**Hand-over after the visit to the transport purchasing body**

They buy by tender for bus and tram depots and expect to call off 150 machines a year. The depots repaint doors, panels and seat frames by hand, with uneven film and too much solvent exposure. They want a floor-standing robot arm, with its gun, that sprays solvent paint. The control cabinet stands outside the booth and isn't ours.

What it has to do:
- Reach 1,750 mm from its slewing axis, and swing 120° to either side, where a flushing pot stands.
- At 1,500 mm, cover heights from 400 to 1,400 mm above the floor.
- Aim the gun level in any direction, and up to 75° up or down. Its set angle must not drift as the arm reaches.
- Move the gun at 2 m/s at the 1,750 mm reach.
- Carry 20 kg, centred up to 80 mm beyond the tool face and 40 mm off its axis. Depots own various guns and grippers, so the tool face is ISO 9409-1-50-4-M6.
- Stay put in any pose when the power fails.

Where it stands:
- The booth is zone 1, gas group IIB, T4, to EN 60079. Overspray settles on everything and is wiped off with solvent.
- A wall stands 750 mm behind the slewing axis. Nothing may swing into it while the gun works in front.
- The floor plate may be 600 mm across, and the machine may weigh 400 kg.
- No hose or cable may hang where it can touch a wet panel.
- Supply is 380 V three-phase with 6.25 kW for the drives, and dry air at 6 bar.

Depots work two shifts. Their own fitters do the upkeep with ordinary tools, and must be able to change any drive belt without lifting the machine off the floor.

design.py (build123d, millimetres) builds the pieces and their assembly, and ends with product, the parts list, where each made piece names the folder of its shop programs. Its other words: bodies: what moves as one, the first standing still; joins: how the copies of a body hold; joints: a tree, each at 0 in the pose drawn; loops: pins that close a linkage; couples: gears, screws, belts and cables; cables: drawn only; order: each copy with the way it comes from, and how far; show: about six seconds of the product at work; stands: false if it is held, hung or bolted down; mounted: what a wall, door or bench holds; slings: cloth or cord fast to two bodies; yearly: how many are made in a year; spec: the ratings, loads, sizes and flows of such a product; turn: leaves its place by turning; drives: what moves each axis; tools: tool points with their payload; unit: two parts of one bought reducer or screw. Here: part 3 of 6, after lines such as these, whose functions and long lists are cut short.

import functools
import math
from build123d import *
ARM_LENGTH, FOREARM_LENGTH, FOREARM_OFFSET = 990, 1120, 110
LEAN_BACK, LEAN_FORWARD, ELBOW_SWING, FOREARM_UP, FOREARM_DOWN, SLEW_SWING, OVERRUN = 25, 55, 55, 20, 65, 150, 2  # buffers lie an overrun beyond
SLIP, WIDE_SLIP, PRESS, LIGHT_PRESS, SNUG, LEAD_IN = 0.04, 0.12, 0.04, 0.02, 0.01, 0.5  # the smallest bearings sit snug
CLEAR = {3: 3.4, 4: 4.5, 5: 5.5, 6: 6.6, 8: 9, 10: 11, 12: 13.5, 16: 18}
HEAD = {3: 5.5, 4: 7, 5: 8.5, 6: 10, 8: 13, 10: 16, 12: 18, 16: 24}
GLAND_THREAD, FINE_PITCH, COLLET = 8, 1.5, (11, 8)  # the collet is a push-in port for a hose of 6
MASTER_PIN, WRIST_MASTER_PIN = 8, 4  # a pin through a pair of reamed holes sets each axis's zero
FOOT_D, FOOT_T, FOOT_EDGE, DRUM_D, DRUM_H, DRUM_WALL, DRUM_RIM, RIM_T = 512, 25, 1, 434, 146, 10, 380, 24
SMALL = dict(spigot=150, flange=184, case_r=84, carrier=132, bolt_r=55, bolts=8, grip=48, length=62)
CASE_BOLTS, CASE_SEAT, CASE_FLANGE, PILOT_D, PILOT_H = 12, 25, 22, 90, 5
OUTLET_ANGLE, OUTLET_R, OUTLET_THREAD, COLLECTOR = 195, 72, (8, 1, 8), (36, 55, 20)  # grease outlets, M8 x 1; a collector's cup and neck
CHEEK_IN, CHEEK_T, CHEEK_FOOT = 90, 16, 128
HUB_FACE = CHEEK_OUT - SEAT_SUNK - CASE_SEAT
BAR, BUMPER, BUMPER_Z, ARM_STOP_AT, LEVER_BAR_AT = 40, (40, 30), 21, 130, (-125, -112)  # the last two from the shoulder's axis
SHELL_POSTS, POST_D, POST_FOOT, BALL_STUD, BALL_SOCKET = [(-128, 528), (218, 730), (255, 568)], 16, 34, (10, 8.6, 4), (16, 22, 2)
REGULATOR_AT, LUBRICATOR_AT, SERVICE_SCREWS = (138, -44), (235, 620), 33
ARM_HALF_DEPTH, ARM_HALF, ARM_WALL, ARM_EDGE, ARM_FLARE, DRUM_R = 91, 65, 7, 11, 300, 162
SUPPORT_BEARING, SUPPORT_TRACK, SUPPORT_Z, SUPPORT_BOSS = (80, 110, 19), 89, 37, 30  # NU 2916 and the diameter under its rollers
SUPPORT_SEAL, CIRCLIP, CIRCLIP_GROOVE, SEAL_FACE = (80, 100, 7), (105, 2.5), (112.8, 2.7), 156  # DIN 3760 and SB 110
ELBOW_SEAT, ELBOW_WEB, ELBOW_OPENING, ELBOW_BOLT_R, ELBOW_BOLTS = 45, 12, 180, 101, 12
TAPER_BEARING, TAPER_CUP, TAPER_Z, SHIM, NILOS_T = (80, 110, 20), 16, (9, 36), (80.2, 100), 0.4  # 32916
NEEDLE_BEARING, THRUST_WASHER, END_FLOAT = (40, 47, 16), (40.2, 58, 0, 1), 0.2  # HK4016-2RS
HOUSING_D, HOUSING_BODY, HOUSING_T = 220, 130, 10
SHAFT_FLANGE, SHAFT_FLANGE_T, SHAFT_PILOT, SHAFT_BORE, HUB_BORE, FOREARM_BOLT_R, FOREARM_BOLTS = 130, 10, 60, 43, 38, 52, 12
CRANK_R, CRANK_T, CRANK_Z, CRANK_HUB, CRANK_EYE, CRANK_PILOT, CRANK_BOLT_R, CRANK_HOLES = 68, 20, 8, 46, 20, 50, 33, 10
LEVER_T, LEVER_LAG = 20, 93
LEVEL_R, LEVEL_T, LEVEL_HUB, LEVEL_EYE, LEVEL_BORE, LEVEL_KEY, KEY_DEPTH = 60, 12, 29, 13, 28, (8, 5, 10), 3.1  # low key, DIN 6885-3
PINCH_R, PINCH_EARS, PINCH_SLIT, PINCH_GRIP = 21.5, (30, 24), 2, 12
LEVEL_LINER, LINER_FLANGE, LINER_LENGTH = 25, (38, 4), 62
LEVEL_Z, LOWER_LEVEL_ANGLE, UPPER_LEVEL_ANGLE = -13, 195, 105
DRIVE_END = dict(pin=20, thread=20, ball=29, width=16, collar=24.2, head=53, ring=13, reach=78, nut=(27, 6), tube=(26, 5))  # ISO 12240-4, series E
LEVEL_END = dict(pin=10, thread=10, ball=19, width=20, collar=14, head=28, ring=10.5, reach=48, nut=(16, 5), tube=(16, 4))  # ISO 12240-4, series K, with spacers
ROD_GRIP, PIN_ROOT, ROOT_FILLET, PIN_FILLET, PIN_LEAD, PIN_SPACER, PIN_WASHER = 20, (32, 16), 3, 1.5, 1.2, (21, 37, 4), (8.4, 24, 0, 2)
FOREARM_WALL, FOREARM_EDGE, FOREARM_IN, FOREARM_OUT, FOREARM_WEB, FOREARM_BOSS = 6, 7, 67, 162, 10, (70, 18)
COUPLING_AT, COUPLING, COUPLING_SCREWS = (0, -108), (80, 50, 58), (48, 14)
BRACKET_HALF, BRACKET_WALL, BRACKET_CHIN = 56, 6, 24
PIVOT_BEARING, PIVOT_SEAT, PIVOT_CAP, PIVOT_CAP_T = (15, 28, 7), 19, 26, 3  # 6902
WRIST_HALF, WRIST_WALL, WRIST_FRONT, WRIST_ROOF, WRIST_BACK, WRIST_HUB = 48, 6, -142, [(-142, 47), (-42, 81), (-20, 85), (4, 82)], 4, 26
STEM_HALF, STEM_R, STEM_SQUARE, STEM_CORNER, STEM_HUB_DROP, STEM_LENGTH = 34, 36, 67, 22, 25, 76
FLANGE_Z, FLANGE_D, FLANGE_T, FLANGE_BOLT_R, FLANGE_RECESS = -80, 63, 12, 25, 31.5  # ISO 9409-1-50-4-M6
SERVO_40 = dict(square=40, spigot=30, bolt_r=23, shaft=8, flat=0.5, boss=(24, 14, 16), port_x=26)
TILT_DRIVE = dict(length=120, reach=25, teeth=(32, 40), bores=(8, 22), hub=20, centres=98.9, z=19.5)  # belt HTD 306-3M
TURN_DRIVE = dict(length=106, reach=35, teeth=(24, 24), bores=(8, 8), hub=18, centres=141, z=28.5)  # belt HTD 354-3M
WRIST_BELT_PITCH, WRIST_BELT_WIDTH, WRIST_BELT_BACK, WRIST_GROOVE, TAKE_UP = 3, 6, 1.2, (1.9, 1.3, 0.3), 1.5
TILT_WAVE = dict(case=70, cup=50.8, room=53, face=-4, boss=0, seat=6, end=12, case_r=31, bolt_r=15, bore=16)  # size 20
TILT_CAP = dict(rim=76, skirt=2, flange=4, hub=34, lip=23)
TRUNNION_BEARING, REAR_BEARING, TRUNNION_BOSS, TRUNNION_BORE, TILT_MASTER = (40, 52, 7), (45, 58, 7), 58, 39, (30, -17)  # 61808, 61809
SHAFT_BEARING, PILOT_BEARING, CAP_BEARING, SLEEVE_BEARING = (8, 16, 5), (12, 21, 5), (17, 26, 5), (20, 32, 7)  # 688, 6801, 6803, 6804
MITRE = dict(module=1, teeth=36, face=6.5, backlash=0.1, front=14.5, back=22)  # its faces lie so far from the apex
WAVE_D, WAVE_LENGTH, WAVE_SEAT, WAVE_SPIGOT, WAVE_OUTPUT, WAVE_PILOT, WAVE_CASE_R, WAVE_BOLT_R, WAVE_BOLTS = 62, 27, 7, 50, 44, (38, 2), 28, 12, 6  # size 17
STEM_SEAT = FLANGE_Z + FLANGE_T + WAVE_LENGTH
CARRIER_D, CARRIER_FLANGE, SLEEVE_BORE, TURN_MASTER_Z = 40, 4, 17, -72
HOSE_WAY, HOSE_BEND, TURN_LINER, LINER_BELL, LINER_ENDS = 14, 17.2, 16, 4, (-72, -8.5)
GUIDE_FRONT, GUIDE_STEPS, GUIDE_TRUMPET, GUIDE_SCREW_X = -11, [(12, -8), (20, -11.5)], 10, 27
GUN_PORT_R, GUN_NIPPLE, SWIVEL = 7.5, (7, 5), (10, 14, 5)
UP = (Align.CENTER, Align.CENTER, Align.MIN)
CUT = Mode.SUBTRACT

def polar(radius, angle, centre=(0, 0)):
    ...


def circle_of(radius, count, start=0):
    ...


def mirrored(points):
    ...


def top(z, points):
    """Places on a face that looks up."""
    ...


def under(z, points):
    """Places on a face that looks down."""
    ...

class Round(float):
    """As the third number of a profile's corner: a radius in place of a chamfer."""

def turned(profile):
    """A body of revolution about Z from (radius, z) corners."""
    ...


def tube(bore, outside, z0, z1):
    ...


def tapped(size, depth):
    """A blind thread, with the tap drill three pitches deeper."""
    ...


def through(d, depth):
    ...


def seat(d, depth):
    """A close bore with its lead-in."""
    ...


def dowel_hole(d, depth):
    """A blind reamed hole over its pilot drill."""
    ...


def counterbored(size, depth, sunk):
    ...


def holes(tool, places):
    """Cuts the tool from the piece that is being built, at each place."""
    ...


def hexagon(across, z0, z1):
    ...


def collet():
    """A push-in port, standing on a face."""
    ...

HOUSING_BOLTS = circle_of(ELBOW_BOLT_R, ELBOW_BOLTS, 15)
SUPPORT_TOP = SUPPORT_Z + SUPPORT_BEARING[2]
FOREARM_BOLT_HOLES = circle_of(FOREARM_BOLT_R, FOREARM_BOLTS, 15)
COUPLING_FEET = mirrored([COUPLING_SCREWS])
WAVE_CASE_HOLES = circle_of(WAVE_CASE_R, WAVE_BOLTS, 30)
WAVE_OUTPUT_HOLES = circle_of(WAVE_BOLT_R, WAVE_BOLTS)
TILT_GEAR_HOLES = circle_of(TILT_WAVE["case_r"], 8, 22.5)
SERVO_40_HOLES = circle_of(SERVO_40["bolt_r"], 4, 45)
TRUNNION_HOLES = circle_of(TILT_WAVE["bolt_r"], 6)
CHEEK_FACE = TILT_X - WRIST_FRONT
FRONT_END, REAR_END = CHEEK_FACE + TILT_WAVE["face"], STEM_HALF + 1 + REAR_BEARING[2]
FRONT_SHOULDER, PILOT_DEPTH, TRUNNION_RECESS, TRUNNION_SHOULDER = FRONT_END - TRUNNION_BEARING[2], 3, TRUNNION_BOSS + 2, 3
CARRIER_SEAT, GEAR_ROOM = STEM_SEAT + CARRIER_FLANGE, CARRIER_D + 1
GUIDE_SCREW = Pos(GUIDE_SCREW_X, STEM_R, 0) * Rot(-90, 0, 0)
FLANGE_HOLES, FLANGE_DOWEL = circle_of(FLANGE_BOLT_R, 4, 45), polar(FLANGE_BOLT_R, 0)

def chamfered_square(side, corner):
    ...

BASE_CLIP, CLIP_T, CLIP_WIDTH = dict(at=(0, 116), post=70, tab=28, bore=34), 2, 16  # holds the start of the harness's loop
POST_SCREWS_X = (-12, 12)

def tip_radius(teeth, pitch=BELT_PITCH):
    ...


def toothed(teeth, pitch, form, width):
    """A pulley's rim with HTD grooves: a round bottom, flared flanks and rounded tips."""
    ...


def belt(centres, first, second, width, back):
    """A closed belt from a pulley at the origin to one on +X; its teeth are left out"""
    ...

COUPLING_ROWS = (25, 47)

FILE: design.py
COUPLING_ENTRIES = {
    **{name: (Pos(x, COUPLING[1] / 2, COUPLING_ROWS[row]) * Rot(-90, 0, 0), size)
       for name, x, row, size in (("power", -8, 1, 16), ("signal", 18, 1, 12), ("purge", 30, 0, 0), ("purge on", -32, 1, 0))},
    **{name: (Pos(-COUPLING[0] / 2, y, COUPLING_ROWS[row]) * Rot(0, -90, 0), 12)
       for name, y, row in (("tilt power", 12, 1), ("tilt signal", -12, 1), ("turn power", 12, 0), ("turn signal", -12, 0))}}


def make_coupling():
    # A sealed, purged box, on whose terminals the wrist's two cables part for its two servos
    with BuildPart() as box:
        with BuildSketch():
            with Locations((0, COUPLING_SCREWS[1])):
                SlotOverall(2 * COUPLING_SCREWS[0] + 16, 16)
        extrude(amount=6)
        Box(*COUPLING, align=UP)
        for place, size in COUPLING_ENTRIES.values():
            with Locations(place):
                add(through(size, GLAND_THREAD) if size else collet(), mode=CUT if size else Mode.ADD)
        holes(through(CLEAR[6], 6), top(6, COUPLING_FEET))
    return box.part


def cable_clamp(size):
    """Its tab lies under the post; the loop hangs beside it."""
    radius = size["bore"] / 2 + CLIP_T
    with BuildPart() as clip:
        with BuildSketch(Plane.YZ):
            with Locations((-size["tab"], -radius)):
                Circle(radius)
                Circle(size["bore"] / 2, mode=CUT)
            with Locations((8, 0)):
                Rectangle(size["tab"] + 8, CLIP_T, align=(Align.MAX, Align.MAX))
        extrude(amount=CLIP_WIDTH / 2, both=True)
        holes(through(CLEAR[6], CLIP_T), top(0, [(0, 0)]))
    return clip.part


def clamp_post(size):
    with BuildPart() as post:
        with BuildSketch():
            RegularPolygon(5, 6, major_radius=False)
        extrude(amount=-size["post"])
        add(turned([(0, 0), (3, 0), (3, 8, LEAD_IN), (0, 8)]))
        holes(tapped(6, 12), under(-size["post"], [(0, 0)]))
    return post.part


SERVICE_TOP = 46


def service_unit(barrel, place):
    """A block on two feet, with a round barrel: the purge regulator or the lubricator."""
    with BuildPart() as unit:
        Box(2 * SERVICE_SCREWS + 14, 44, 5, align=UP)
        Box(48, 44, SERVICE_TOP, align=UP)
        with Locations(place):
            add(turned([(0, 0), (barrel[0] / 2, 0), (barrel[0] / 2, barrel[1], 3), (0, barrel[1])]))
        holes(through(CLEAR[6], 5), top(5, mirrored([(SERVICE_SCREWS, 0)])))
    return unit.part


def make_grease_collector():
    """Its relief valve opens at 0.1 bar into a vented cup."""
    (cup, height, neck), (thread, _, length) = COLLECTOR, OUTLET_THREAD
    with BuildPart() as collector:
        add(turned([(0, -length), (thread / 2, -length, LEAD_IN), (thread / 2, 0), (5, 0), (5, neck), (cup / 2, neck, 3), (cup / 2, neck + height, 3), (0, neck + height)]))
        add(hexagon(10, 0, 6))
        holes(through(4, neck + length), under(-length, [(0, 0)]))
        holes(through(2, 3), top(neck + height, [(0, 0)]))
    return collector.part


STAND_PIPE = 75


def make_stand_pipe():
    """Lifts the slew reducer's collector over the pulley."""
    thread, _, length = OUTLET_THREAD
    with BuildPart() as pipe:
        add(turned([(2, -length), (thread / 2, -length, LEAD_IN), (thread / 2, 0), (5, 0), (5, STAND_PIPE - 10), (2, STAND_PIPE - 10)]))
        add(hexagon(12, STAND_PIPE - 10, STAND_PIPE))
        holes(through(thread, 10), top(STAND_PIPE, [(0, 0)]))
    return pipe.part


# ---------------------------------------------------------------- Elbow drive and levelling linkage
CRANK_PATTERN = circle_of(CRANK_BOLT_R, CRANK_HOLES)
CRANK_DOWEL, CRANK_BOLTS = CRANK_PATTERN[0], CRANK_PATTERN[1:]
CRANK_PILOT_R, PILOT_END = (CRANK_PILOT - SLIP) / 2, CRANK_Z - 4
JOURNAL_R, BORE_R, NEEDLE_SEAT_R = (TAPER_BEARING[0] + PRESS) / 2, SHAFT_BORE / 2, (NEEDLE_BEARING[1] - LIGHT_PRESS) / 2
HUB_FLANGE_Z = ARM_HALF + 3
HUB_END, SUPPORT_R = CRANK_Z + LEVER_T, (SUPPORT_BEARING[0] + LIGHT_PRESS) / 2
HUB_OUTSIDE = [(CRANK_PILOT_R, PILOT_END, LEAD_IN), (CRANK_PILOT_R, HUB_END), (SUPPORT_R, HUB_END, 1), (SUPPORT_R, SUPPORT_TOP), (44, SUPPORT_TOP, LEAD_IN),
               (44, HUB_FLANGE_Z), (SHAFT_FLANGE / 2, HUB_FLANGE_Z, LEAD_IN), (SHAFT_FLANGE / 2, HUB_FACE, LEAD_IN)]
HUB_INSIDE = [(PILOT_D / 2, HUB_FACE, LEAD_IN), (PILOT_D / 2, HUB_FACE - PILOT_H - 1), (HUB_BORE / 2, HUB_FACE - PILOT_H - 1), (HUB_BORE / 2, PILOT_END)]
NEAR_CRANK_Z = FOREARM_OFFSET - LEVEL_END["width"] / 2 - LEVEL_T
SHAFT_FACE, SHAFT_END = FOREARM_IN - SHAFT_FLANGE_T, NEAR_CRANK_Z - THRUST_WASHER[3] - END_FLOAT
SHAFT_OUTSIDE = [(CRANK_PILOT_R, PILOT_END, LEAD_IN), (CRANK_PILOT_R, CRANK_Z), (JOURNAL_R, CRANK_Z, 1), (JOURNAL_R, SHAFT_FACE - 1), (46, SHAFT_FACE - 1),
                 (46, SHAFT_FACE), (SHAFT_FLANGE / 2, SHAFT_FACE, LEAD_IN),
                 (SHAFT_FLANGE / 2, FOREARM_IN, LEAD_IN), ((SHAFT_PILOT - SLIP) / 2, FOREARM_IN), ((SHAFT_PILOT - SLIP) / 2, SHAFT_END, LEAD_IN)]
NEEDLE_Z = (PILOT_END + LEAD_IN, SHAFT_END - LEAD_IN - NEEDLE_BEARING[2])
SHAFT_INSIDE = [(NEEDLE_SEAT_R, SHAFT_END, LEAD_IN), (NEEDLE_SEAT_R, NEEDLE_Z[1]), (BORE_R, NEEDLE_Z[1]), (BORE_R, NEEDLE_Z[0] + NEEDLE_BEARING[2]),
                (NEEDLE_SEAT_R, NEEDLE_Z[0] + NEEDLE_BEARING[2]), (NEEDLE_SEAT_R, PILOT_END, 0.3)]
CUP_R, CUP_Z = (TAPER_BEARING[1] - PRESS) / 2, (TAPER_Z[0] + TAPER_BEARING[2], TAPER_Z[1])
HOUSING_TOP, HOUSING_END = ELBOW_SEAT + HOUSING_T, CUP_Z[0] - TAPER_CUP
HOUSING_OUTSIDE = [(HOUSING_BODY / 2, HOUSING_END, 1), (HOUSING_BODY / 2, ELBOW_SEAT - 6), ((ELBOW_OPENING - WIDE_SLIP) / 2, ELBOW_SEAT - 6, 1),
                   ((ELBOW_OPENING - WIDE_SLIP) / 2, ELBOW_SEAT), (HOUSING_D / 2, ELBOW_SEAT, LEAD_IN), (HOUSING_D / 2, HOUSING_TOP, LEAD_IN)]
HOUSING_INSIDE = [(CUP_R, HOUSING_TOP, 1), (CUP_R, CUP_Z[1]), (CUP_R - 5, CUP_Z[1]), (CUP_R - 5, CUP_Z[0]), (CUP_R, CUP_Z[0]), (CUP_R, HOUSING_END, 1)]
LEVEL_ENDS = (LEVEL_Z - LEVEL_T, NEAR_CRANK_Z + LEVEL_T)
LEVEL_JOURNAL = (NEEDLE_BEARING[0] - 0.01) / 2
LEVEL_OUTSIDE = [(LEVEL_JOURNAL, z, 1) for z in LEVEL_ENDS]
LEVEL_WAIST = [(LEVEL_JOURNAL, 24), (LEVEL_JOURNAL - 0.3, 26), (LEVEL_JOURNAL - 0.3, 65), (LEVEL_JOURNAL, 67)]  # relieved between the needles' tracks
LEVEL_INSIDE = [(LEVEL_BORE / 2, z, LEAD_IN) for z in LEVEL_ENDS[::-1]]
KEY_FLOOR, NOTCH_FLOOR = NEEDLE_BEARING[0] / 2 - KEY_DEPTH, PINCH_R - CLEAR[6] / 2
KEYWAY_TOP, KEYSEAT_CORNER = KEY_FLOOR + LEVEL_KEY[1] + 0.3, 2.6
SHAFT_ENDS = [(0, LEVEL_ENDS[0], 1), (UPPER_LEVEL_ANGLE - LOWER_LEVEL_ANGLE, LEVEL_ENDS[1], -1)]  # the key's angle, the end, and the way inward
LEVEL_LINER_OUTSIDE = [((LEVEL_BORE + 0.1) / 2, -LINER_LENGTH, 1), ((LEVEL_BORE + 0.1) / 2, 0), (LINER_FLANGE[0] / 2, 0), (LINER_FLANGE[0] / 2, LINER_FLANGE[1], Round(1.5))]
LEVEL_LINER_INSIDE = [(LEVEL_LINER / 2, LINER_FLANGE[1], Round(LINER_FLANGE[1])), (LEVEL_LINER / 2, -LINER_LENGTH, 0.3)]


def crank_face(z):
    """Cuts the threads and the dowel hole for a drive crank."""
    holes(tapped(8, 16), under(z, CRANK_BOLTS))
    holes(dowel_hole(8, 10), under(z, [CRANK_DOWEL]))


def make_crank_hub():
    with BuildPart() as hub:
        add(turned(HUB_OUTSIDE + HUB_INSIDE))
        holes(through(10, HUB_FACE - HUB_FLANGE_Z), top(HUB_FACE, circle_of(SMALL["bolt_r"], SMALL["bolts"])))
        crank_face(HUB_END)
    return hub.part


LEVER_RAISED = -FOREARM_UP - OVERRUN - LEVER_LAG  # where the lever points when it meets the front bumper
LEVER_FACE = [(Rot(0, 0, -LEVER_RAISED) * Pos(LEVER_BAR_AT[0] + BAR / 2 + BUMPER[1], LEVER_BAR_AT[1] + y)).position for y in (BUMPER[0] / 2, -BUMPER[0] / 2)]


def make_stop_lever():
    # Turns with the elbow's crank, and stops the forearm by its angle to the floor, well short of the levelling rods' dead centres
    with BuildPart() as lever:
        with BuildSketch(Plane.XY.rotated((0, 0, -LEVER_LAG))):
            Circle(CRANK_HUB)
            Polygon((0, 1 - CRANK_HUB), *[(p.X, p.Y) for p in LEVER_FACE], *[(p.X, -p.Y) for p in LEVER_FACE[::-1]], (0, CRANK_HUB - 1), align=None)
        extrude(amount=LEVER_T)
        holes(seat(CRANK_PILOT, LEVER_T), top(LEVER_T, [(0, 0)]))
        holes(through(CLEAR[8], LEVER_T), top(LEVER_T, CRANK_BOLTS))
        holes(through(8, LEVER_T), top(LEVER_T, [CRANK_DOWEL]))
    return lever.part


def make_elbow_shaft():
    with BuildPart() as shaft:
        add(turned(SHAFT_OUTSIDE + SHAFT_INSIDE))
        holes(through(8, SHAFT_FLANGE_T), top(FOREARM_IN, FOREARM_BOLT_HOLES))
        crank_face(CRANK_Z)
    return shaft.part


def make_bearing_housing():
    with BuildPart() as housing:
        add(turned(HOUSING_OUTSIDE + HOUSING_INSIDE))
        holes(through(CLEAR[8], HOUSING_T), top(HOUSING_TOP, HOUSING_BOLTS))
    return housing.part


def make_level_shaft():
    # Case-hardened and ground, as the needles run on it. Each end has a keyseat, and opposite it a notch in which the crank's pinch screw lies
    with BuildPart() as shaft:
        add(turned([LEVEL_OUTSIDE[0], *LEVEL_WAIST, LEVEL_OUTSIDE[1], *LEVEL_INSIDE]))
        for angle, end, inward in SHAFT_ENDS:
            with BuildSketch(Plane(Rot(0, 0, angle) * Pos(KEY_FLOOR, 0, end) * Rot(0, 90, 0))):
                RectangleRounded(2 * (LEVEL_KEY[2] + KEYSEAT_CORNER), LEVEL_KEY[0], KEYSEAT_CORNER)
            extrude(amount=LEVEL_KEY[1], mode=CUT)
            with Locations(Rot(0, 0, angle) * Pos(-NOTCH_FLOOR, 0, end + inward * LEVEL_T / 2)):
                Box(CLEAR[6], NEEDLE_BEARING[0], CLEAR[6], align=(Align.MAX, Align.CENTER, Align.CENTER), mode=CUT)
    return shaft.part


def make_level_liner():
    # One is pressed into each end of the level shaft, so that the lines touch no steel
    with BuildPart() as liner:
        add(turned(LEVEL_LINER_OUTSIDE + LEVEL_LINER_INSIDE))
    return liner.part


def crank_outline(hub, eye, throw):
    angle = math.degrees(math.acos((hub - eye) / throw))
    with BuildSketch(mode=Mode.PRIVATE) as outline:
        with BuildLine():
            ThreePointArc(polar(hub, angle), (-hub, 0), polar(hub, -angle))
            ThreePointArc(polar(eye, angle, (throw, 0)), (throw + eye, 0), polar(eye, -angle, (throw, 0)))
            for side in (angle, -angle):
                Line(polar(hub, side), polar(eye, side, (throw, 0)))
        make_face()
    return outline.sketch


PIN_SHOULDER = CRANK_T + PIN_ROOT[1]
PIN_TIP, PIN_D = PIN_SHOULDER + PIN_SPACER[2] + DRIVE_END["width"] - 0.5, DRIVE_END["pin"] - 0.02


def make_drive_crank():
    # One piece with its pin, which carries 8.6 kN at rest and 22 kN at the drive's peak; a chamfered washer clears the pin's fillet
    with BuildPart() as crank:
        extrude(crank_outline(CRANK_HUB, CRANK_EYE, CRANK_R), CRANK_T, dir=(0, 0, 1))
        with Locations((CRANK_R, 0)):
            add(turned([(0, CRANK_T), (PIN_ROOT[0] / 2, CRANK_T), (PIN_ROOT[0] / 2, PIN_SHOULDER), (PIN_D / 2, PIN_SHOULDER), (PIN_D / 2, PIN_TIP, PIN_LEAD),
                        (0, PIN_TIP)]))
        for z, d, radius in ((CRANK_T, PIN_ROOT[0], ROOT_FILLET), (PIN_SHOULDER, PIN_D, PIN_FILLET)):
            fillet([e for e in crank.edges().filter_by(GeomType.CIRCLE).filter_by_position(Axis.Z, z, z) if abs(e.radius - d / 2) < 0.01], radius)
        holes(through(CRANK_PILOT, CRANK_T), top(CRANK_T, [(0, 0)]))
        holes(counterbored(8, CRANK_T, 8.5), top(CRANK_T, CRANK_BOLTS))
        holes(through(8, CRANK_T), top(CRANK_T, [CRANK_DOWEL]))
        holes(tapped(8, 11.5), top(PIN_TIP, [(CRANK_R, 0)]))
    return crank.part


PINCH_SCREW, PINCH_THREAD = (Pos(-PINCH_R, side * PINCH_EARS[1], LEVEL_T / 2) * Rot(-90 * side, 0, 0) for side in (1, -1))


def level_crank_outline():
    with BuildSketch(mode=Mode.PRIVATE) as outline:
        add(crank_outline(LEVEL_HUB, LEVEL_EYE, LEVEL_R))
        Rectangle(PINCH_EARS[0], 2 * PINCH_EARS[1], align=(Align.MAX, Align.CENTER))
        fillet(outline.vertices().group_by(Axis.X)[0], 2)
    return outline.sketch


def make_level_crank():
    # Its slit hub holds 140 N m with the pinch screw at 16 N m; the key sets its angle
    with BuildPart() as crank:
        extrude(level_crank_outline(), LEVEL_T, dir=(0, 0, 1))
        holes(seat(NEEDLE_BEARING[0] + 0.01, LEVEL_T), top(LEVEL_T, [(0, 0)]))
        Box(KEYWAY_TOP, LEVEL_KEY[0], LEVEL_T, align=(Align.MIN, Align.CENTER, Align.MIN), mode=CUT)
        Box(PINCH_EARS[0], PINCH_SLIT, LEVEL_T, align=(Align.MAX, Align.CENTER, Align.MIN), mode=CUT)
        holes(through(CLEAR[6], 2 * PINCH_EARS[1] - PINCH_GRIP), [PINCH_SCREW])
        holes(through(6, PINCH_GRIP), [PINCH_THREAD])
        holes(through(LEVEL_END["pin"], LEVEL_T), top(LEVEL_T, [(LEVEL_R, 0)]))
    return crank.part


POST_PIN = polar(LEVEL_R, LOWER_LEVEL_ANGLE)
POST_HALF, POST_REACH, POST_DROP = 12, POST_PIN[0] - LEVER_BAR_AT[0] - BAR / 2, POST_PIN[1] - LEVER_BAR_AT[1]
POST_TAPS = [Pos(-POST_REACH, POST_DROP + y, LEVEL_T / 2) * Rot(0, -90, 0) for y in POST_SCREWS_X]


def make_level_post():
    # Holds the foot of the lower levelling rod still on the body
    with BuildPart() as post:
        with BuildSketch() as outline:
            knee = (-POST_HALF, POST_DROP - BAR / 2)
            Polygon((POST_HALF, 0), (POST_HALF, POST_DROP + BAR / 2), (-POST_REACH, POST_DROP + BAR / 2), (-POST_REACH, knee[1]), knee, (-POST_HALF, 0),
                    align=None)
            fillet(outline.vertices().sort_by_distance(Vector(knee))[0], 15)
            Circle(POST_HALF)
        extrude(amount=LEVEL_T)
        holes(through(LEVEL_END["pin"], LEVEL_T), top(LEVEL_T, [(0, 0)]))
        holes(tapped(6, 12), POST_TAPS)
    return post.part


def rod_span(end, centres):
    return end["reach"] - ROD_GRIP, centres - end["reach"] + ROD_GRIP


def rod_taps(end, centres):
    start, stop = rod_span(end, centres)
    return under(start, [(0, 0)]) + top(stop, [(0, 0)])


def rod(end, centres):
    """A tube along Z, tapped for a rod end at z = 0 and one at the centre distance."""
    with BuildPart() as bar:
        add(tube(end["tube"][0] - 2 * end["tube"][1], end["tube"][0], *rod_span(end, centres)))
        holes(tapped(end["thread"], ROD_GRIP + 5), rod_taps(end, centres))
    return bar.part


def make_drive_rod():
    return rod(DRIVE_END, ARM_LENGTH)


def make_lower_level_rod():
    return rod(LEVEL_END, ARM_LENGTH)


def make_upper_level_rod():
    return rod(LEVEL_END, FOREARM_LENGTH)


def rod_end(end):
    """Shank along +Z, eye along Y."""
    with BuildPart() as eye:
        Cylinder(end["head"] / 2, end["ring"], rotation=(90, 0, 0))
        add(turned([(0, end["ball"] / 2), (end["ring"] / 2 - 1, end["ball"] / 2), (end["thread"] / 2, end["head"] / 2 + 2),
                    (end["thread"] / 2, end["reach"], LEAD_IN), (0, end["reach"])]))
        Sphere(end["ball"] / 2 + 0.04, rotation=(90, 0, 0), mode=CUT)
    return eye.part

def rod_ball(end):
    """The ball of a rod end, with its collars, along Z."""
    with BuildPart() as ball:
        Sphere(end["ball"] / 2)
        Cylinder(end["collar"] / 2, end["width"])
        Cylinder(end["head"] / 2, end["width"], mode=Mode.INTERSECT)
        Cylinder(end["pin"] / 2 + 0.01, end["width"], mode=CUT)
    return ball.part


# ---------------------------------------------------------------- Wrist pivot and wrist drives
CAP_Z, SLEEVE_R = BRACKET_HALF - PIVOT_CAP_T, (PIVOT_SEAT - SLIP) / 2
PIN_R, PIN_END = (PIVOT_BEARING[0] - 0.01) / 2, -WRIST_HALF - 3
PIVOT_CAP_PROFILE = [(SLEEVE_R, WRIST_HALF, 0.3), (SLEEVE_R, CAP_Z), (PIVOT_CAP / 2, CAP_Z), (PIVOT_CAP / 2, BRACKET_HALF, 0.3)]
PIVOT_PIN_OUTSIDE = [(PIN_R, PIN_END, LEAD_IN), (PIN_R, WRIST_HALF), *PIVOT_CAP_PROFILE]
PIVOT_BUSH_INSIDE = [(CLEAR[6] / 2, BRACKET_HALF), (CLEAR[6] / 2, 0.5 - PIN_END), (PIVOT_BEARING[0] / 2 + 0.02, 0.5 - PIN_END),
                     (PIVOT_BEARING[0] / 2 + 0.02, WRIST_HALF, 0.3)]


def make_pivot_pin():
    with BuildPart() as pin:
        add(turned([(0, PIN_END), *PIVOT_PIN_OUTSIDE, (0, BRACKET_HALF)]))
        holes(tapped(6, 13), under(PIN_END, [(0, 0)]))
    return pin.part


def make_pivot_bush():
    with BuildPart() as bush:
        add(turned(PIVOT_CAP_PROFILE + PIVOT_BUSH_INSIDE))
    return bush.part


SPACER_HALF = WRIST_HALF - PIVOT_BEARING[2]
SPACER_OUTSIDE = [(PIVOT_SEAT / 2, z, 0.3) for z in (-SPACER_HALF, SPACER_HALF)]
SPACER_BORE = PIVOT_BEARING[0] + 0.1


def make_pivot_spacer():
    # Takes the pivot screw's pull from inner ring to inner ring
    with BuildPart() as spacer:
        add(turned(SPACER_OUTSIDE + [(SPACER_BORE / 2, SPACER_HALF), (SPACER_BORE / 2, -SPACER_HALF)]))
    return spacer.part


WAVE_CUP = 18


def make_wave_case():
    """The output face is at z = 0, and the input end toward +Z."""
    bore, spigot, rim = WAVE_OUTPUT / 2 + 0.05, (WAVE_SPIGOT - SLIP) / 2, (WAVE_D - SLIP) / 2
    with BuildPart() as case:
        add(turned([(bore, 5), (spigot, 5, LEAD_IN), (spigot, WAVE_SEAT), (rim, WAVE_SEAT), (rim, WAVE_LENGTH, LEAD_IN), (bore, WAVE_LENGTH)]))
        holes(through(CLEAR[3], WAVE_LENGTH - WAVE_SEAT), top(WAVE_LENGTH, WAVE_CASE_HOLES))
    return case.part


def make_turn_flexspline():
    """With its cross-roller flange."""
    pilot, depth = WAVE_PILOT[0] / 2, WAVE_PILOT[1]
    with BuildPart() as output:
        add(turned([(TURN_LINER / 2, depth), (pilot, depth), (pilot, 0, 0.3), (WAVE_OUTPUT / 2, 0), (WAVE_OUTPUT / 2, WAVE_LENGTH - 3), (18.05, WAVE_LENGTH - 3),
                    (18.05, WAVE_CUP), (TURN_LINER / 2, WAVE_CUP, LEAD_IN)]))
        holes(tapped(4, 11), under(depth, WAVE_OUTPUT_HOLES))
    return output.part


SLEEVE_D = SLEEVE_BEARING[0] + SNUG


def make_turn_generator():
    bore, hub = (SLEEVE_D - PRESS) / 2, SLEEVE_BEARING[0] / 2 + 1.8
    return turned([(bore, WAVE_CUP + 0.5), (18, WAVE_CUP + 0.5), (18, WAVE_LENGTH - 3), (hub, WAVE_LENGTH - 3), (hub, WAVE_LENGTH), (bore, WAVE_LENGTH, LEAD_IN)])


# Carrier, sleeve, liner, guide and the turn shaft are drawn in the stem, the shaft with Z forward
CARRIER_TOP, CARRIER_BORE = -MITRE["back"], (SLEEVE_BEARING[1] - LIGHT_PRESS) / 2
SLEEVE_Z = (STEM_SEAT, CARRIER_TOP - SLEEVE_BEARING[2])
CARRIER_OUTSIDE = [((WAVE_D - SLIP) / 2, STEM_SEAT, 0.3), ((WAVE_D - SLIP) / 2, CARRIER_SEAT, LEAD_IN), (CARRIER_D / 2, CARRIER_SEAT), (CARRIER_D / 2, CARRIER_TOP, LEAD_IN)]
CARRIER_INSIDE = [(CARRIER_BORE, CARRIER_TOP, LEAD_IN), (CARRIER_BORE, SLEEVE_Z[1]), (CARRIER_BORE - 1.5, SLEEVE_Z[1]),
                  (CARRIER_BORE - 1.5, STEM_SEAT + SLEEVE_BEARING[2]), (CARRIER_BORE, STEM_SEAT + SLEEVE_BEARING[2]), (CARRIER_BORE, STEM_SEAT, LEAD_IN)]
SLEEVE_ENDS = (FLANGE_Z + FLANGE_T + WAVE_CUP + 0.5, -MITRE["front"])
SLEEVE_OUTSIDE, SLEEVE_INSIDE = [(SLEEVE_D / 2, z, LEAD_IN) for z in SLEEVE_ENDS], [(SLEEVE_BORE / 2, z) for z in SLEEVE_ENDS[::-1]]
BELL_R = HOSE_WAY / 2 + LINER_BELL + 0.5
TURN_LINER_OUTSIDE = [((TURN_LINER + 0.06) / 2, LINER_ENDS[0], 0.2), ((TURN_LINER + 0.06) / 2, LINER_ENDS[1] - LINER_BELL),
                      (BELL_R, LINER_ENDS[1] - 1.5), (BELL_R, LINER_ENDS[1])]
TURN_LINER_INSIDE = [(HOSE_WAY / 2, LINER_ENDS[1], Round(LINER_BELL)), (HOSE_WAY / 2, LINER_ENDS[0], Round(0.6))]


def make_turn_carrier():
    # Holds the sleeve's two sealed bearings over the turn reducer
    with BuildPart() as holder:
        add(turned(CARRIER_OUTSIDE + CARRIER_INSIDE))
        holes(through(CLEAR[3], CARRIER_FLANGE), top(CARRIER_SEAT, WAVE_CASE_HOLES))
    return holder.part


def make_turn_sleeve():
    # The mitre gear is pressed on to its upper end and the wave generator on to its lower one, each up to a bearing
    with BuildPart() as sleeve:
        add(turned(SLEEVE_OUTSIDE + SLEEVE_INSIDE))
    return sleeve.part


def make_turn_liner():
    # Pressed into the reducer's output; it keeps the hoses off the spinning sleeve, and has a bell mouth for their bend
    with BuildPart() as liner:
        add(turned(TURN_LINER_OUTSIDE + TURN_LINER_INSIDE))
    return liner.part


GUIDE_R, GUIDE_DIMPLE = (TRUNNION_BORE - 0.3) / 2, 3
GUIDE_SCREW_DEPTH = STEM_R - GUIDE_R + GUIDE_DIMPLE


def make_hose_guide():
    # Leads the hoses along the tilt axis and down into the liner, and shuts the mitre gears off from them
    radius, way = GUIDE_R, HOSE_WAY / 2
    with BuildPart() as guide:
        with Locations(Rot(0, 90, 0)):
            add(turned([(0, GUIDE_FRONT), (radius, GUIDE_FRONT, 1), (radius, REAR_END), (way, REAR_END, Round(GUIDE_TRUMPET)), (way, HOSE_BEND), (0, HOSE_BEND)]))
        with BuildSketch(Plane.YZ.offset(HOSE_BEND)):
            Circle(way)
        revolve(axis=Axis((HOSE_BEND, 0, -HOSE_BEND), (0, -1, 0)), revolution_arc=90, mode=CUT)
        with Locations(*[(x, 0, z) for x, z in GUIDE_STEPS]):
            Box(2 * radius, 2 * radius, radius, align=(Align.MAX, Align.CENTER, Align.MAX), mode=CUT)
        holes(through(4.3, GUIDE_SCREW_DEPTH), [GUIDE_SCREW])
    return guide.part


def mitre_gear(bore, hub):
    """Straight teeth that run toward the apex at the origin; the gear lies below it."""
    module, teeth = MITRE["module"], MITRE["teeth"]
    pitch = module * teeth / 2
    cone = pitch * math.sqrt(2)
    base, inner = cone * math.cos(math.radians(20)), 1 - MITRE["face"] / cone
    involute = lambda r: math.tan(math.acos(base / r)) - math.acos(base / r)

    def flank(rise, side):
        """A point of a tooth space on the back cone."""
        angle = math.sqrt(2) * side * ((math.pi * module + MITRE["backlash"]) / 4 / cone + involute(cone + rise) - involute(cone))
        return Vector(*polar(pitch + rise / math.sqrt(2), math.degrees(angle)), rise / math.sqrt(2) - pitch)

    def space(size):
        """The outline of a tooth space, so far from the apex that the back cone lies at 1."""
        left, right = ([flank(rise * module, side) for rise in (-1.25, 0, 1.3)] for side in (-1, 1))
        left, right = ([p * size * cone / p.dot(Vector(1, 0, -1).normalized()) for p in points] for points in (left, right))
        return Wire([Edge.make_three_point_arc(*left), Edge.make_line(left[2], right[2]), Edge.make_three_point_arc(*right[::-1]), Edge.make_line(right[0], left[0])])

    tip, front, back = Vector(pitch + module / math.sqrt(2), module / math.sqrt(2) - pitch), -MITRE["front"], -MITRE["back"]
    toe = tip * inner
    with BuildPart() as gear:
        add(turned([(bore / 2, front), (toe.X + front - toe.Y, front), (toe.X, toe.Y), (tip.X, tip.Y), (tip.X + back + 1 - tip.Y, back + 1), (hub / 2, back + 1),
                    (hub / 2, back), (bore / 2, back, 0.3)]))
        with PolarLocations(0, teeth):
            add(Solid.make_loft([space(inner - 0.02), space(1.05)], ruled=True), mode=CUT)
    return gear.part


WRIST_PULLEY_WIDTH, FLAT_LENGTH = WRIST_BELT_WIDTH + 1, 8
TURN_SHAFT_END, TURN_SHAFT_R = CHEEK_FACE + TURN_DRIVE["z"] + WRIST_PULLEY_WIDTH, (SHAFT_BEARING[0] - 0.01) / 2
TURN_SHAFT_OUTSIDE = [((SHAFT_BEARING[0] + PRESS) / 2, MITRE["front"], 0.3), ((SHAFT_BEARING[0] + PRESS) / 2, MITRE["back"] - 1), (TURN_SHAFT_R, MITRE["back"]),
                      (TURN_SHAFT_R, TURN_SHAFT_END, 0.3)]


def flat(d, end, length=FLAT_LENGTH):
    """Cuts the flat for a pulley's set screw."""
    with Locations((d / 2 - SERVO_40["flat"], 0, end)):
        Box(2, d, length, align=(Align.MIN, Align.CENTER, Align.MAX), mode=CUT)


def make_turn_shaft():
    # Brings the turn's drive in along the tilt axis, through the tilt's input shaft
    with BuildPart() as shaft:
        add(turned([(0, MITRE["front"]), *TURN_SHAFT_OUTSIDE, (0, TURN_SHAFT_END)]))
        flat(SHAFT_BEARING[0], TURN_SHAFT_END)
    return shaft.part


# The tilt reducer, its cap and its input shaft are drawn about the tilt axis, from the cheek's inner face
TILT_CUP_R, PILOT_Z, CAP_BEARING_Z = TILT_WAVE["cup"] / 2, TILT_WAVE["face"] - PILOT_DEPTH, TILT_WAVE["end"] + 0.5
CAP_FACE, CAP_TOP, CAP_BORE = TILT_WAVE["end"] + TILT_CAP["flange"], CAP_BEARING_Z + CAP_BEARING[2] + 1, (CAP_BEARING[1] - SNUG) / 2
CAP_SKIRT, INPUT_END = TILT_WAVE["end"] - TILT_CAP["skirt"], TILT_DRIVE["z"] + WRIST_PULLEY_WIDTH
CAP_OUTSIDE = [(TILT_CAP["rim"] / 2, CAP_SKIRT, 0.3), (TILT_CAP["rim"] / 2, CAP_FACE, LEAD_IN), (TILT_CAP["hub"] / 2, CAP_FACE), (TILT_CAP["hub"] / 2, CAP_TOP, LEAD_IN)]
CAP_INSIDE = [(TILT_CAP["lip"] / 2, CAP_TOP), (TILT_CAP["lip"] / 2, CAP_TOP - 1), (CAP_BORE, CAP_TOP - 1), (CAP_BORE, CAP_BEARING_Z, 0.3),
              (TILT_WAVE["room"] / 2, CAP_BEARING_Z), (TILT_WAVE["room"] / 2, TILT_WAVE["end"]), (TILT_WAVE["case"] / 2, TILT_WAVE["end"]),
              (TILT_WAVE["case"] / 2, CAP_SKIRT, LEAD_IN)]
# Diameter and far end of each step: pilot bearing, shoulder, wave generator, cap bearing, shoulder, pulley
INPUT_STEPS = [(PILOT_BEARING[0] - 0.01, PILOT_Z + PILOT_BEARING[2]), (14.5, TILT_WAVE["seat"] - 0.5), (TILT_WAVE["bore"] + PRESS, CAP_BEARING_Z),
               (CAP_BEARING[0] + SNUG, CAP_TOP - 1), (19.5, CAP_TOP + 0.5), (TILT_DRIVE["bores"][1] - SLIP, INPUT_END)]
TILT_INPUT_OUTSIDE = [corner for (d, end), start in zip(INPUT_STEPS, [PILOT_Z] + [end for _, end in INPUT_STEPS])
                      for corner in ((d / 2, start + LEAD_IN) if start == CAP_BEARING_Z else (d / 2, start, 0.3), (d / 2, end, 0.3) if end == INPUT_END else (d / 2, end))]
OUTER_BEARING_Z, OUTER_SEAT_R, INPUT_WAY_R = INPUT_END - SHAFT_BEARING[2], (SHAFT_BEARING[1] - SNUG) / 2, (SHAFT_BEARING[0] + 1) / 2
TILT_INPUT_INSIDE = [(OUTER_SEAT_R, INPUT_END, 0.3), (OUTER_SEAT_R, OUTER_BEARING_Z), (OUTER_SEAT_R - 1, OUTER_BEARING_Z), (OUTER_SEAT_R - 1, OUTER_BEARING_Z - 1),
                     (INPUT_WAY_R, OUTER_BEARING_Z - 1), (INPUT_WAY_R, PILOT_Z)]


def make_tilt_case():
    rim = (TILT_WAVE["case"] - SLIP) / 2
    with BuildPart() as case:
        add(turned([(TILT_CUP_R + 0.05, TILT_WAVE["seat"]), (rim, TILT_WAVE["seat"], 0.3), (rim, TILT_WAVE["end"], 0.3), (TILT_CUP_R + 0.05, TILT_WAVE["end"])]))
        holes(through(CLEAR[3], TILT_WAVE["end"]), top(TILT_WAVE["end"], TILT_GEAR_HOLES))
    return case.part


def make_tilt_flexspline():
    """Its boss is centred on the pilot bearing, which stands out of the stem."""
    pilot, boss, floor, wall = PILOT_BEARING[1] / 2 + 0.01, TRUNNION_BEARING[0] / 2 - 0.5, TILT_WAVE["boss"] - 1.5, 0.9
    with BuildPart() as cup:
        add(turned([(pilot, TILT_WAVE["face"], 0.3), (boss, TILT_WAVE["face"]), (boss, floor), (TILT_CUP_R, floor), (TILT_CUP_R, TILT_WAVE["end"]),
                    (TILT_CUP_R - wall, TILT_WAVE["end"]), (TILT_CUP_R - wall, floor + wall), (boss, floor + wall), (boss, TILT_WAVE["boss"]), (pilot, TILT_WAVE["boss"])]))
        holes(through(CLEAR[5], TILT_WAVE["boss"] - TILT_WAVE["face"]), top(TILT_WAVE["boss"], TRUNNION_HOLES))
    return cup.part


def make_tilt_generator():
    bore, hub = TILT_WAVE["bore"] / 2, CAP_BEARING[0] / 2 + 1.3
    return turned([(bore, TILT_WAVE["seat"]), (TILT_CUP_R - 0.95, TILT_WAVE["seat"]), (TILT_CUP_R - 0.95, TILT_WAVE["end"]), (hub, TILT_WAVE["end"]),
                   (hub, CAP_BEARING_Z), (bore, CAP_BEARING_Z, 0.3)])


def make_tilt_cap():
    # Shuts the reducer's grease in, on liquid gasket, and holds the sealed bearing that takes the belt's pull
    with BuildPart() as cap:
        add(turned(CAP_OUTSIDE + CAP_INSIDE))
        holes(through(CLEAR[3], TILT_CAP["flange"]), top(CAP_FACE, TILT_GEAR_HOLES))
    return cap.part


def make_tilt_input():
    # Carries the wave generator between two bearings, each against a shoulder, and in its outer end a bearing of the turn shaft
    with BuildPart() as shaft:
        add(turned(TILT_INPUT_OUTSIDE + TILT_INPUT_INSIDE))
        flat(TILT_DRIVE["bores"][1], INPUT_END)
    return shaft.part


def side_port(side, z, way):
    """A port that looks up (1) or down (-1) from a boss on one side of a wrist servo."""
    return Pos(side * SERVO_40["port_x"], -way * (SERVO_40["square"] / 2 - SERVO_40["boss"][1] - 3), z) * Rot(-90 * way, 0, 0)


# The purge air enters each servo at one end and leaves at the other. The cables are potted in, and all leads go toward the forearm
TAILS, POTTING = {"power": 6.5, "signal": 5}, 8
TILT_PORTS = {"power": side_port(1, -96, 1), "signal": side_port(1, -108, 1), "air in": side_port(-1, -108, 1), "air out": side_port(-1, -22, 1)}
TURN_PORTS = {"air in": side_port(-1, -22, -1),
              **{name: Pos(x, -3, -TURN_DRIVE["length"]) * Rot(180, 0, 0) for name, x in (("power", 11), ("signal", 1), ("air out", -11))}}
WRIST_MOTOR_TAPS = top(0, SERVO_40_HOLES)


def wrist_servo(drive, ports):
    square, boss = SERVO_40["square"], SERVO_40["boss"]
    with BuildPart() as case:
        with BuildSketch():
            RectangleRounded(square, square, 2)
        extrude(amount=-8)
        extrude(chamfered_square(square, 6), -drive["length"])
        add(tube(0, SERVO_40["spigot"] - SLIP, 0, 2.5))
        for name, port in ports.items():
            x, y, z = port.position
            if abs(x) > square / 2:
                with Locations((math.copysign(square / 2, x), y + math.copysign(boss[1] / 2, y), z)):
                    Box(*boss)
            with Locations(port):
                add(tube(0, TAILS[name] + 3, 0, POTTING) if name in TAILS else collet())
        holes(through(4, 9), WRIST_MOTOR_TAPS)
        holes(through(SERVO_40["shaft"] + 0.1, 30), top(2.5, [(0, 0)]))
    return case.part


def wrist_rotor(drive):
    radius = (SERVO_40["shaft"] - SLIP) / 2
    with BuildPart() as shaft:
        add(turned([(0, -27.4), (radius, -27.4), (radius, drive["reach"], 0.3), (0, drive["reach"])]))
        flat(SERVO_40["shaft"], drive["reach"], 16)
    return shaft.part


WRIST_HUB_LENGTH, PULLEY_SET_SCREW = 10, 5


def wrist_set_screw(drive, k):
    """Where the set screw of the motor's pulley (0) or the driven one (1) has its top when it bears on the flat of its shaft."""
    return Pos(drive["bores"][k] / 2 - SERVO_40["flat"] + PULLEY_SET_SCREW, 0, WRIST_PULLEY_WIDTH / 2 if k else -1 - WRIST_HUB_LENGTH / 2) * Rot(0, 90, 0)


def wrist_pulley(drive, k):
    """A stock pulley. The motor's has flanges and a hub; the turn shaft's has a collar, which bears on the inner ring behind it."""
    teeth, bore = drive["teeth"][k], drive["bores"][k]
    with BuildPart() as pulley:
        add(toothed(teeth, WRIST_BELT_PITCH, WRIST_GROOVE, WRIST_PULLEY_WIDTH))
        if k == 0:
            for z in (-1, WRIST_PULLEY_WIDTH):
                add(tube(0, 2 * tip_radius(teeth, WRIST_BELT_PITCH) + 4, z, z + 1))
            add(tube(0, drive["hub"], -1 - WRIST_HUB_LENGTH, -1))
        elif drive is TURN_DRIVE:
            add(tube(0, bore + 2.5, INPUT_END - drive["z"], 0))
        Cylinder(bore / 2, 40, mode=CUT)
        holes(tube(0, 3, -PULLEY_SET_SCREW - 1, 12), [wrist_set_screw(drive, k)])
    return pulley.part


def wrist_belt(drive):
    return belt(drive["centres"], *[tip_radius(n, WRIST_BELT_PITCH) for n in drive["teeth"][::-1]], WRIST_BELT_WIDTH, WRIST_BELT_BACK)


# The screws' heads leave the recess free for a tool's spigot to the depth of ISO 9409-1
RECESS_DEPTH, FLANGE_BORE, FLANGE_TOP = 10, TURN_LINER + 1, FLANGE_T + WAVE_PILOT[1]
FLANGE_OUTSIDE = [(FLANGE_D / 2, 0, LEAD_IN), (FLANGE_D / 2, FLANGE_T, LEAD_IN), ((WAVE_PILOT[0] - SLIP) / 2, FLANGE_T), ((WAVE_PILOT[0] - SLIP) / 2, FLANGE_TOP, 0.3)]
FLANGE_INSIDE = [(FLANGE_BORE / 2, FLANGE_TOP, 0.3), (FLANGE_BORE / 2, RECESS_DEPTH), (FLANGE_RECESS / 2, RECESS_DEPTH), (FLANGE_RECESS / 2, 0, LEAD_IN)]
FLANGE_MASTER = Pos(0, FLANGE_D / 2, TURN_MASTER_Z - FLANGE_Z) * Rot(-90, 0, 0)


def make_tool_flange():
    # ISO 9409-1-50-4-M6
    with BuildPart() as flange:
        add(turned(FLANGE_OUTSIDE + FLANGE_INSIDE))
        holes(through(CLEAR[4], FLANGE_TOP), top(FLANGE_TOP, WAVE_OUTPUT_HOLES))
        holes(through(6, FLANGE_T), under(0, FLANGE_HOLES))
        holes(dowel_hole(6, 7), under(0, [FLANGE_DOWEL]))
        holes(dowel_hole(WRIST_MASTER_PIN, 6), [FLANGE_MASTER])
    return flange.part


# ---------------------------------------------------------------- Standard parts
LUG_T, LUG_REACH, LUG_BARREL, NUT_5, CELL_DEPTH = 0.8, 9, 8, (5, 8, 4.7), 48
WASHER_8, COVER_WASHER, WASHER_16, TOOTHED_WASHER = (8.4, 16, 0, 1.6), (8.4, 21, 0, 4), (17, 30, 0, 3), (5.3, 10, 0, 0.6)


def socket(across, z, depth):
    """Cuts a hexagon socket down from z."""
    with BuildSketch(Plane.XY.offset(z), mode=Mode.PRIVATE) as key:
        RegularPolygon(across / 2, 6, major_radius=False)
    extrude(key.sketch, -depth, mode=CUT)


@functools.cache
def screw(standard, size, length):
    shank = [(0, -length), (size / 2, -length, min(0.6, 0.12 * size)), (size / 2, 0)]
    key = {3: 2.5, 4: 3, 5: 4, 6: 5, 8: 6, 10: 8, 12: 10, 16: 14}.get(size)
    with BuildPart() as bolt:
        if standard == "ISO4762":
            add(turned(shank + [(HEAD[size] / 2, 0), (HEAD[size] / 2, size, size / 12), (0, size)]))
            socket(key, size, 0.55 * size)
        elif standard == "ISO7380":
            cap, height = {3: 5.7, 4: 7.6, 5: 9.5, 6: 10.5, 8: 14}[size], 0.55 * size
            add(turned(shank + [(cap / 2, 0), (cap / 2, 0.15 * height), (0.4 * cap, 0.65 * height), (0.24 * cap, height), (0, height)]))
            socket(0.6 * size, height, 0.6 * height)
        else:
            add(turned(shank + [(0, 0)]))
            socket(size / 2, 0, 0.39 * length)
    return bolt.part


def make_anchor_bolt():
    # What lies in the floor is left out
    return screw("ISO4762", 16, FOOT_T - 1 + WASHER_16[3])


def nut(size, across, height):
    with BuildPart() as ring:
        with BuildSketch():
            RegularPolygon(across / 2, 6, major_radius=False)
            Circle(size / 2, mode=CUT)
        extrude(amount=height)
    return ring.part


def dowel(d, length):
    return turned([(0, 0), (d / 2, 0, d / 10), (d / 2, length, d / 10), (0, length)])


def extractable_dowel(d, length):
    with BuildPart() as pin:
        add(dowel(d + LIGHT_PRESS, length))
        holes(tapped(6, 12), under(0, [(0, 0)]))
    return pin.part


def diamond_pin(d, length, held):
    """A dowel whose free end is relieved to two lands on X."""
    with BuildPart() as pin:
        add(dowel(d, length))
        add(tube(0, d + LIGHT_PRESS, d / 10, held))
        with BuildSketch(Plane.XY.offset(held)):
            Circle(d)
            Polygon((0.6 * d, 0), (0, 0.38 * d), (-0.6 * d, 0), (0, -0.38 * d), align=None, mode=CUT)
        extrude(amount=length, mode=CUT)
    return pin.part


def ring_terminal():
    """An M5 crimp lug with its barrel bent up."""
    with BuildPart() as lug:
        with BuildSketch():
            Circle(4.8)
            Rectangle(9, 4, align=(Align.MIN, Align.CENTER))
            Circle(2.65, mode=CUT)
        extrude(amount=LUG_T)
        with Locations((LUG_REACH, 0, 0)):
            Cylinder(2.4, LUG_BARREL, align=UP)
    return lug.part


def inner_ring(size, share=0.32):
    return tube(size[0], size[0] + (size[1] - size[0]) * share, 0, size[2])


def outer_ring(size, share=0.32, width=None):
    return tube(size[0] + (size[1] - size[0]) * share + 0.1, size[1], 0, width or size[2])


def support_ring(outer):
    """The rollers stay in the outer ring. The plain inner ring floats in them along the axis, and its chamfers lead it in."""
    bore, outside, width = SUPPORT_BEARING
    inside, rim = (SUPPORT_TRACK + 0.1, outside) if outer else (bore, SUPPORT_TRACK)
    return turned([(inside / 2, 0, LEAD_IN), (rim / 2, 0, LEAD_IN), (rim / 2, width, LEAD_IN), (inside / 2, width, LEAD_IN)])


def make_support_seal():
    """Drawn free: its rim is squeezed into the arm, and its lip is stretched over the crank hub."""
    lip, rim, width = SUPPORT_SEAL[0] / 2 - 0.3, SUPPORT_SEAL[1] / 2 + 0.1, SUPPORT_SEAL[2]
    return turned([(lip + 1.5, 0), (rim, 0, LEAD_IN), (rim, width), (rim - 2, width), (rim - 2, 2), (lip + 3, 2), (lip + 3, width - 1),
                   (lip + 1, width - 1), (lip, width - 2.5)])


def make_circlip():
    with BuildPart() as clip:
        add(tube(CIRCLIP[0], CIRCLIP_GROOVE[0], 0, CIRCLIP[1]))
        Box(CIRCLIP_GROOVE[0], 24, CIRCLIP[1], align=(Align.MIN, Align.CENTER, Align.MIN), mode=CUT)
    return clip.part


def make_nilos_ring():
    """Clamped under the cone, with its rim on the cup's face."""
    bore, rim, lip = SHIM[0] / 2, TAPER_BEARING[1] / 2 - 2, TAPER_BEARING[2] - TAPER_CUP - 0.05
    return turned([(bore, -NILOS_T), (rim, -NILOS_T), (rim, lip), (rim - NILOS_T, lip), (rim - NILOS_T, 0), (bore, 0)])


def make_bumper():
    """A polyurethane buffer on an M10 stud."""
    return turned([(0, -11), (5, -11, 0.6), (5, 0), (BUMPER[0] / 2, 0), (BUMPER[0] / 2, BUMPER[1], 1), (0, BUMPER[1])])


def buffer_pad(size, corner):
    with BuildPart() as pad:
        with BuildSketch():
            RectangleRounded(*size[:2], corner)
        extrude(amount=size[2])
    return pad.part


def make_pin_spacer():
    return turned([(PIN_SPACER[0] / 2, 0, PIN_FILLET), (PIN_SPACER[1] / 2, 0), (PIN_SPACER[1] / 2, PIN_SPACER[2], LEAD_IN), (PIN_SPACER[0] / 2, PIN_SPACER[2])])


def make_ball_stud():
    """Screwed into a shell post; its collar stands on the socket's flange at z = 0."""
    ball, neck, collar = BALL_STUD
    with BuildPart() as pin:
        add(turned([(0, -10), (neck / 2, -10), (neck / 2, 0), (3, 0), (3, collar + 10, 0.6), (0, collar + 10)]))
        with Locations((0, 0, -10)):
            Sphere(ball / 2)
        with BuildSketch():
            RegularPolygon(6.5, 6, major_radius=False)
        extrude(amount=collar)
    return pin.part


def make_ball_socket():
    """Drawn free: it is squeezed into the cheek, and its lip closes behind the ball."""
    (ball, neck, _), (hole, flange, rise) = BALL_STUD, BALL_SOCKET
    end = -rise - CHEEK_T + 1
    return turned([(neck / 2, 0, 1), (flange / 2, 0), (flange / 2, -rise), (hole / 2 + 0.15, -rise), (hole / 2 + 0.15, end, 1), (ball / 2 + 0.1, end),
                   (ball / 2 + 0.1, -9), (neck / 2, -7.2)])


def make_swivel(hose):
    """A straight push-in fitting whose collet turns with its hose."""
    body, height, shank = SWIVEL
    bore, collet = 1.75, hose / 2 + 0.1
    return turned([(bore, -shank), (3, -shank, LEAD_IN), (3, 0), (body / 2, 0), (body / 2, height, LEAD_IN), (collet, height), (collet, 3), (bore, 3)])


def bulkhead(d, body, outside, inside):
    """A socket or valve that goes through the connector plate."""
    return turned([(0, -inside), (d / 2, -inside, LEAD_IN), (d / 2, 0), (body / 2, 0), (body / 2, 6), (body / 2 - 2, 6), (body / 2 - 2, outside, LEAD_IN),
                   (body / 2 - 5, outside), (body / 2 - 5, 8), (0, 8)])


WALL_UNION, PORT_GRIP = (14, 18, 16), 10  # thread, length outside and inside; a hose goes so far into each end


def wall_union(hose):
    """A push-in port on either side of a wall."""
    (thread, outside, inside), port, bore = WALL_UNION, hose / 2 + 0.1, hose / 3
    with BuildPart() as union:
        add(turned([(0, -inside), (thread / 2, -inside, LEAD_IN), (thread / 2, 0), (thread / 2 - 1, 0), (thread / 2 - 1, outside, LEAD_IN), (0, outside)]))
        add(hexagon(thread + 3, 0, 5))
        holes(through(2 * bore, outside + inside), top(outside, [(0, 0)]))
        holes(through(2 * port, PORT_GRIP), top(outside, [(0, 0)]) + under(-inside, [(0, 0)]))
    return union.part


VALVE_SQUARE, VALVE_Z, VALVE_END, VALVE_LOCK = 22, 46, 72, 17  # its drain stands past the foot's edge; the last is from the lever's axis to the padlock


def make_paint_valve():
    """Screwed into the base's wall, with its drain below. The lever shuts it when turned up to the lug, where a padlock goes through both."""
    (thread, _, inside), half = WALL_UNION, VALVE_SQUARE / 2
    lever = Pos(0, -half, VALVE_Z) * Rot(90, 0, 0)
    with BuildPart() as valve:
        add(turned([(0, -inside), (thread / 2, -inside, LEAD_IN), (thread / 2, VALVE_END, LEAD_IN), (0, VALVE_END)]))
        add(hexagon(thread + 3, 0, 5))
        with Locations((0, 0, VALVE_Z)):
            Box(VALVE_SQUARE, VALVE_SQUARE, 28)
        with Locations(Pos(half, 0, VALVE_Z) * Rot(0, 90, 0)):
            add(collet())
        with Locations(lever):
            Cylinder(4, 3, align=UP)
        with Locations(lever * Pos(0, -6, 3)):
            Box(12, 40, 3, align=(Align.CENTER, Align.MIN, Align.MIN))
        with Locations(lever * Pos(-14, 0, -1)):
            Box(18, 12, 3, align=UP)
        holes(through(7, 3), [lever * Pos(0, VALVE_LOCK, 6), lever * Pos(-VALVE_LOCK, 0, 2)])
        holes(through(4, VALVE_END + inside), top(VALVE_END, [(0, 0)]))
        holes(through(6.2, PORT_GRIP), top(VALVE_END, [(0, 0)]) + under(-inside, [(0, 0)]))
    return valve.part
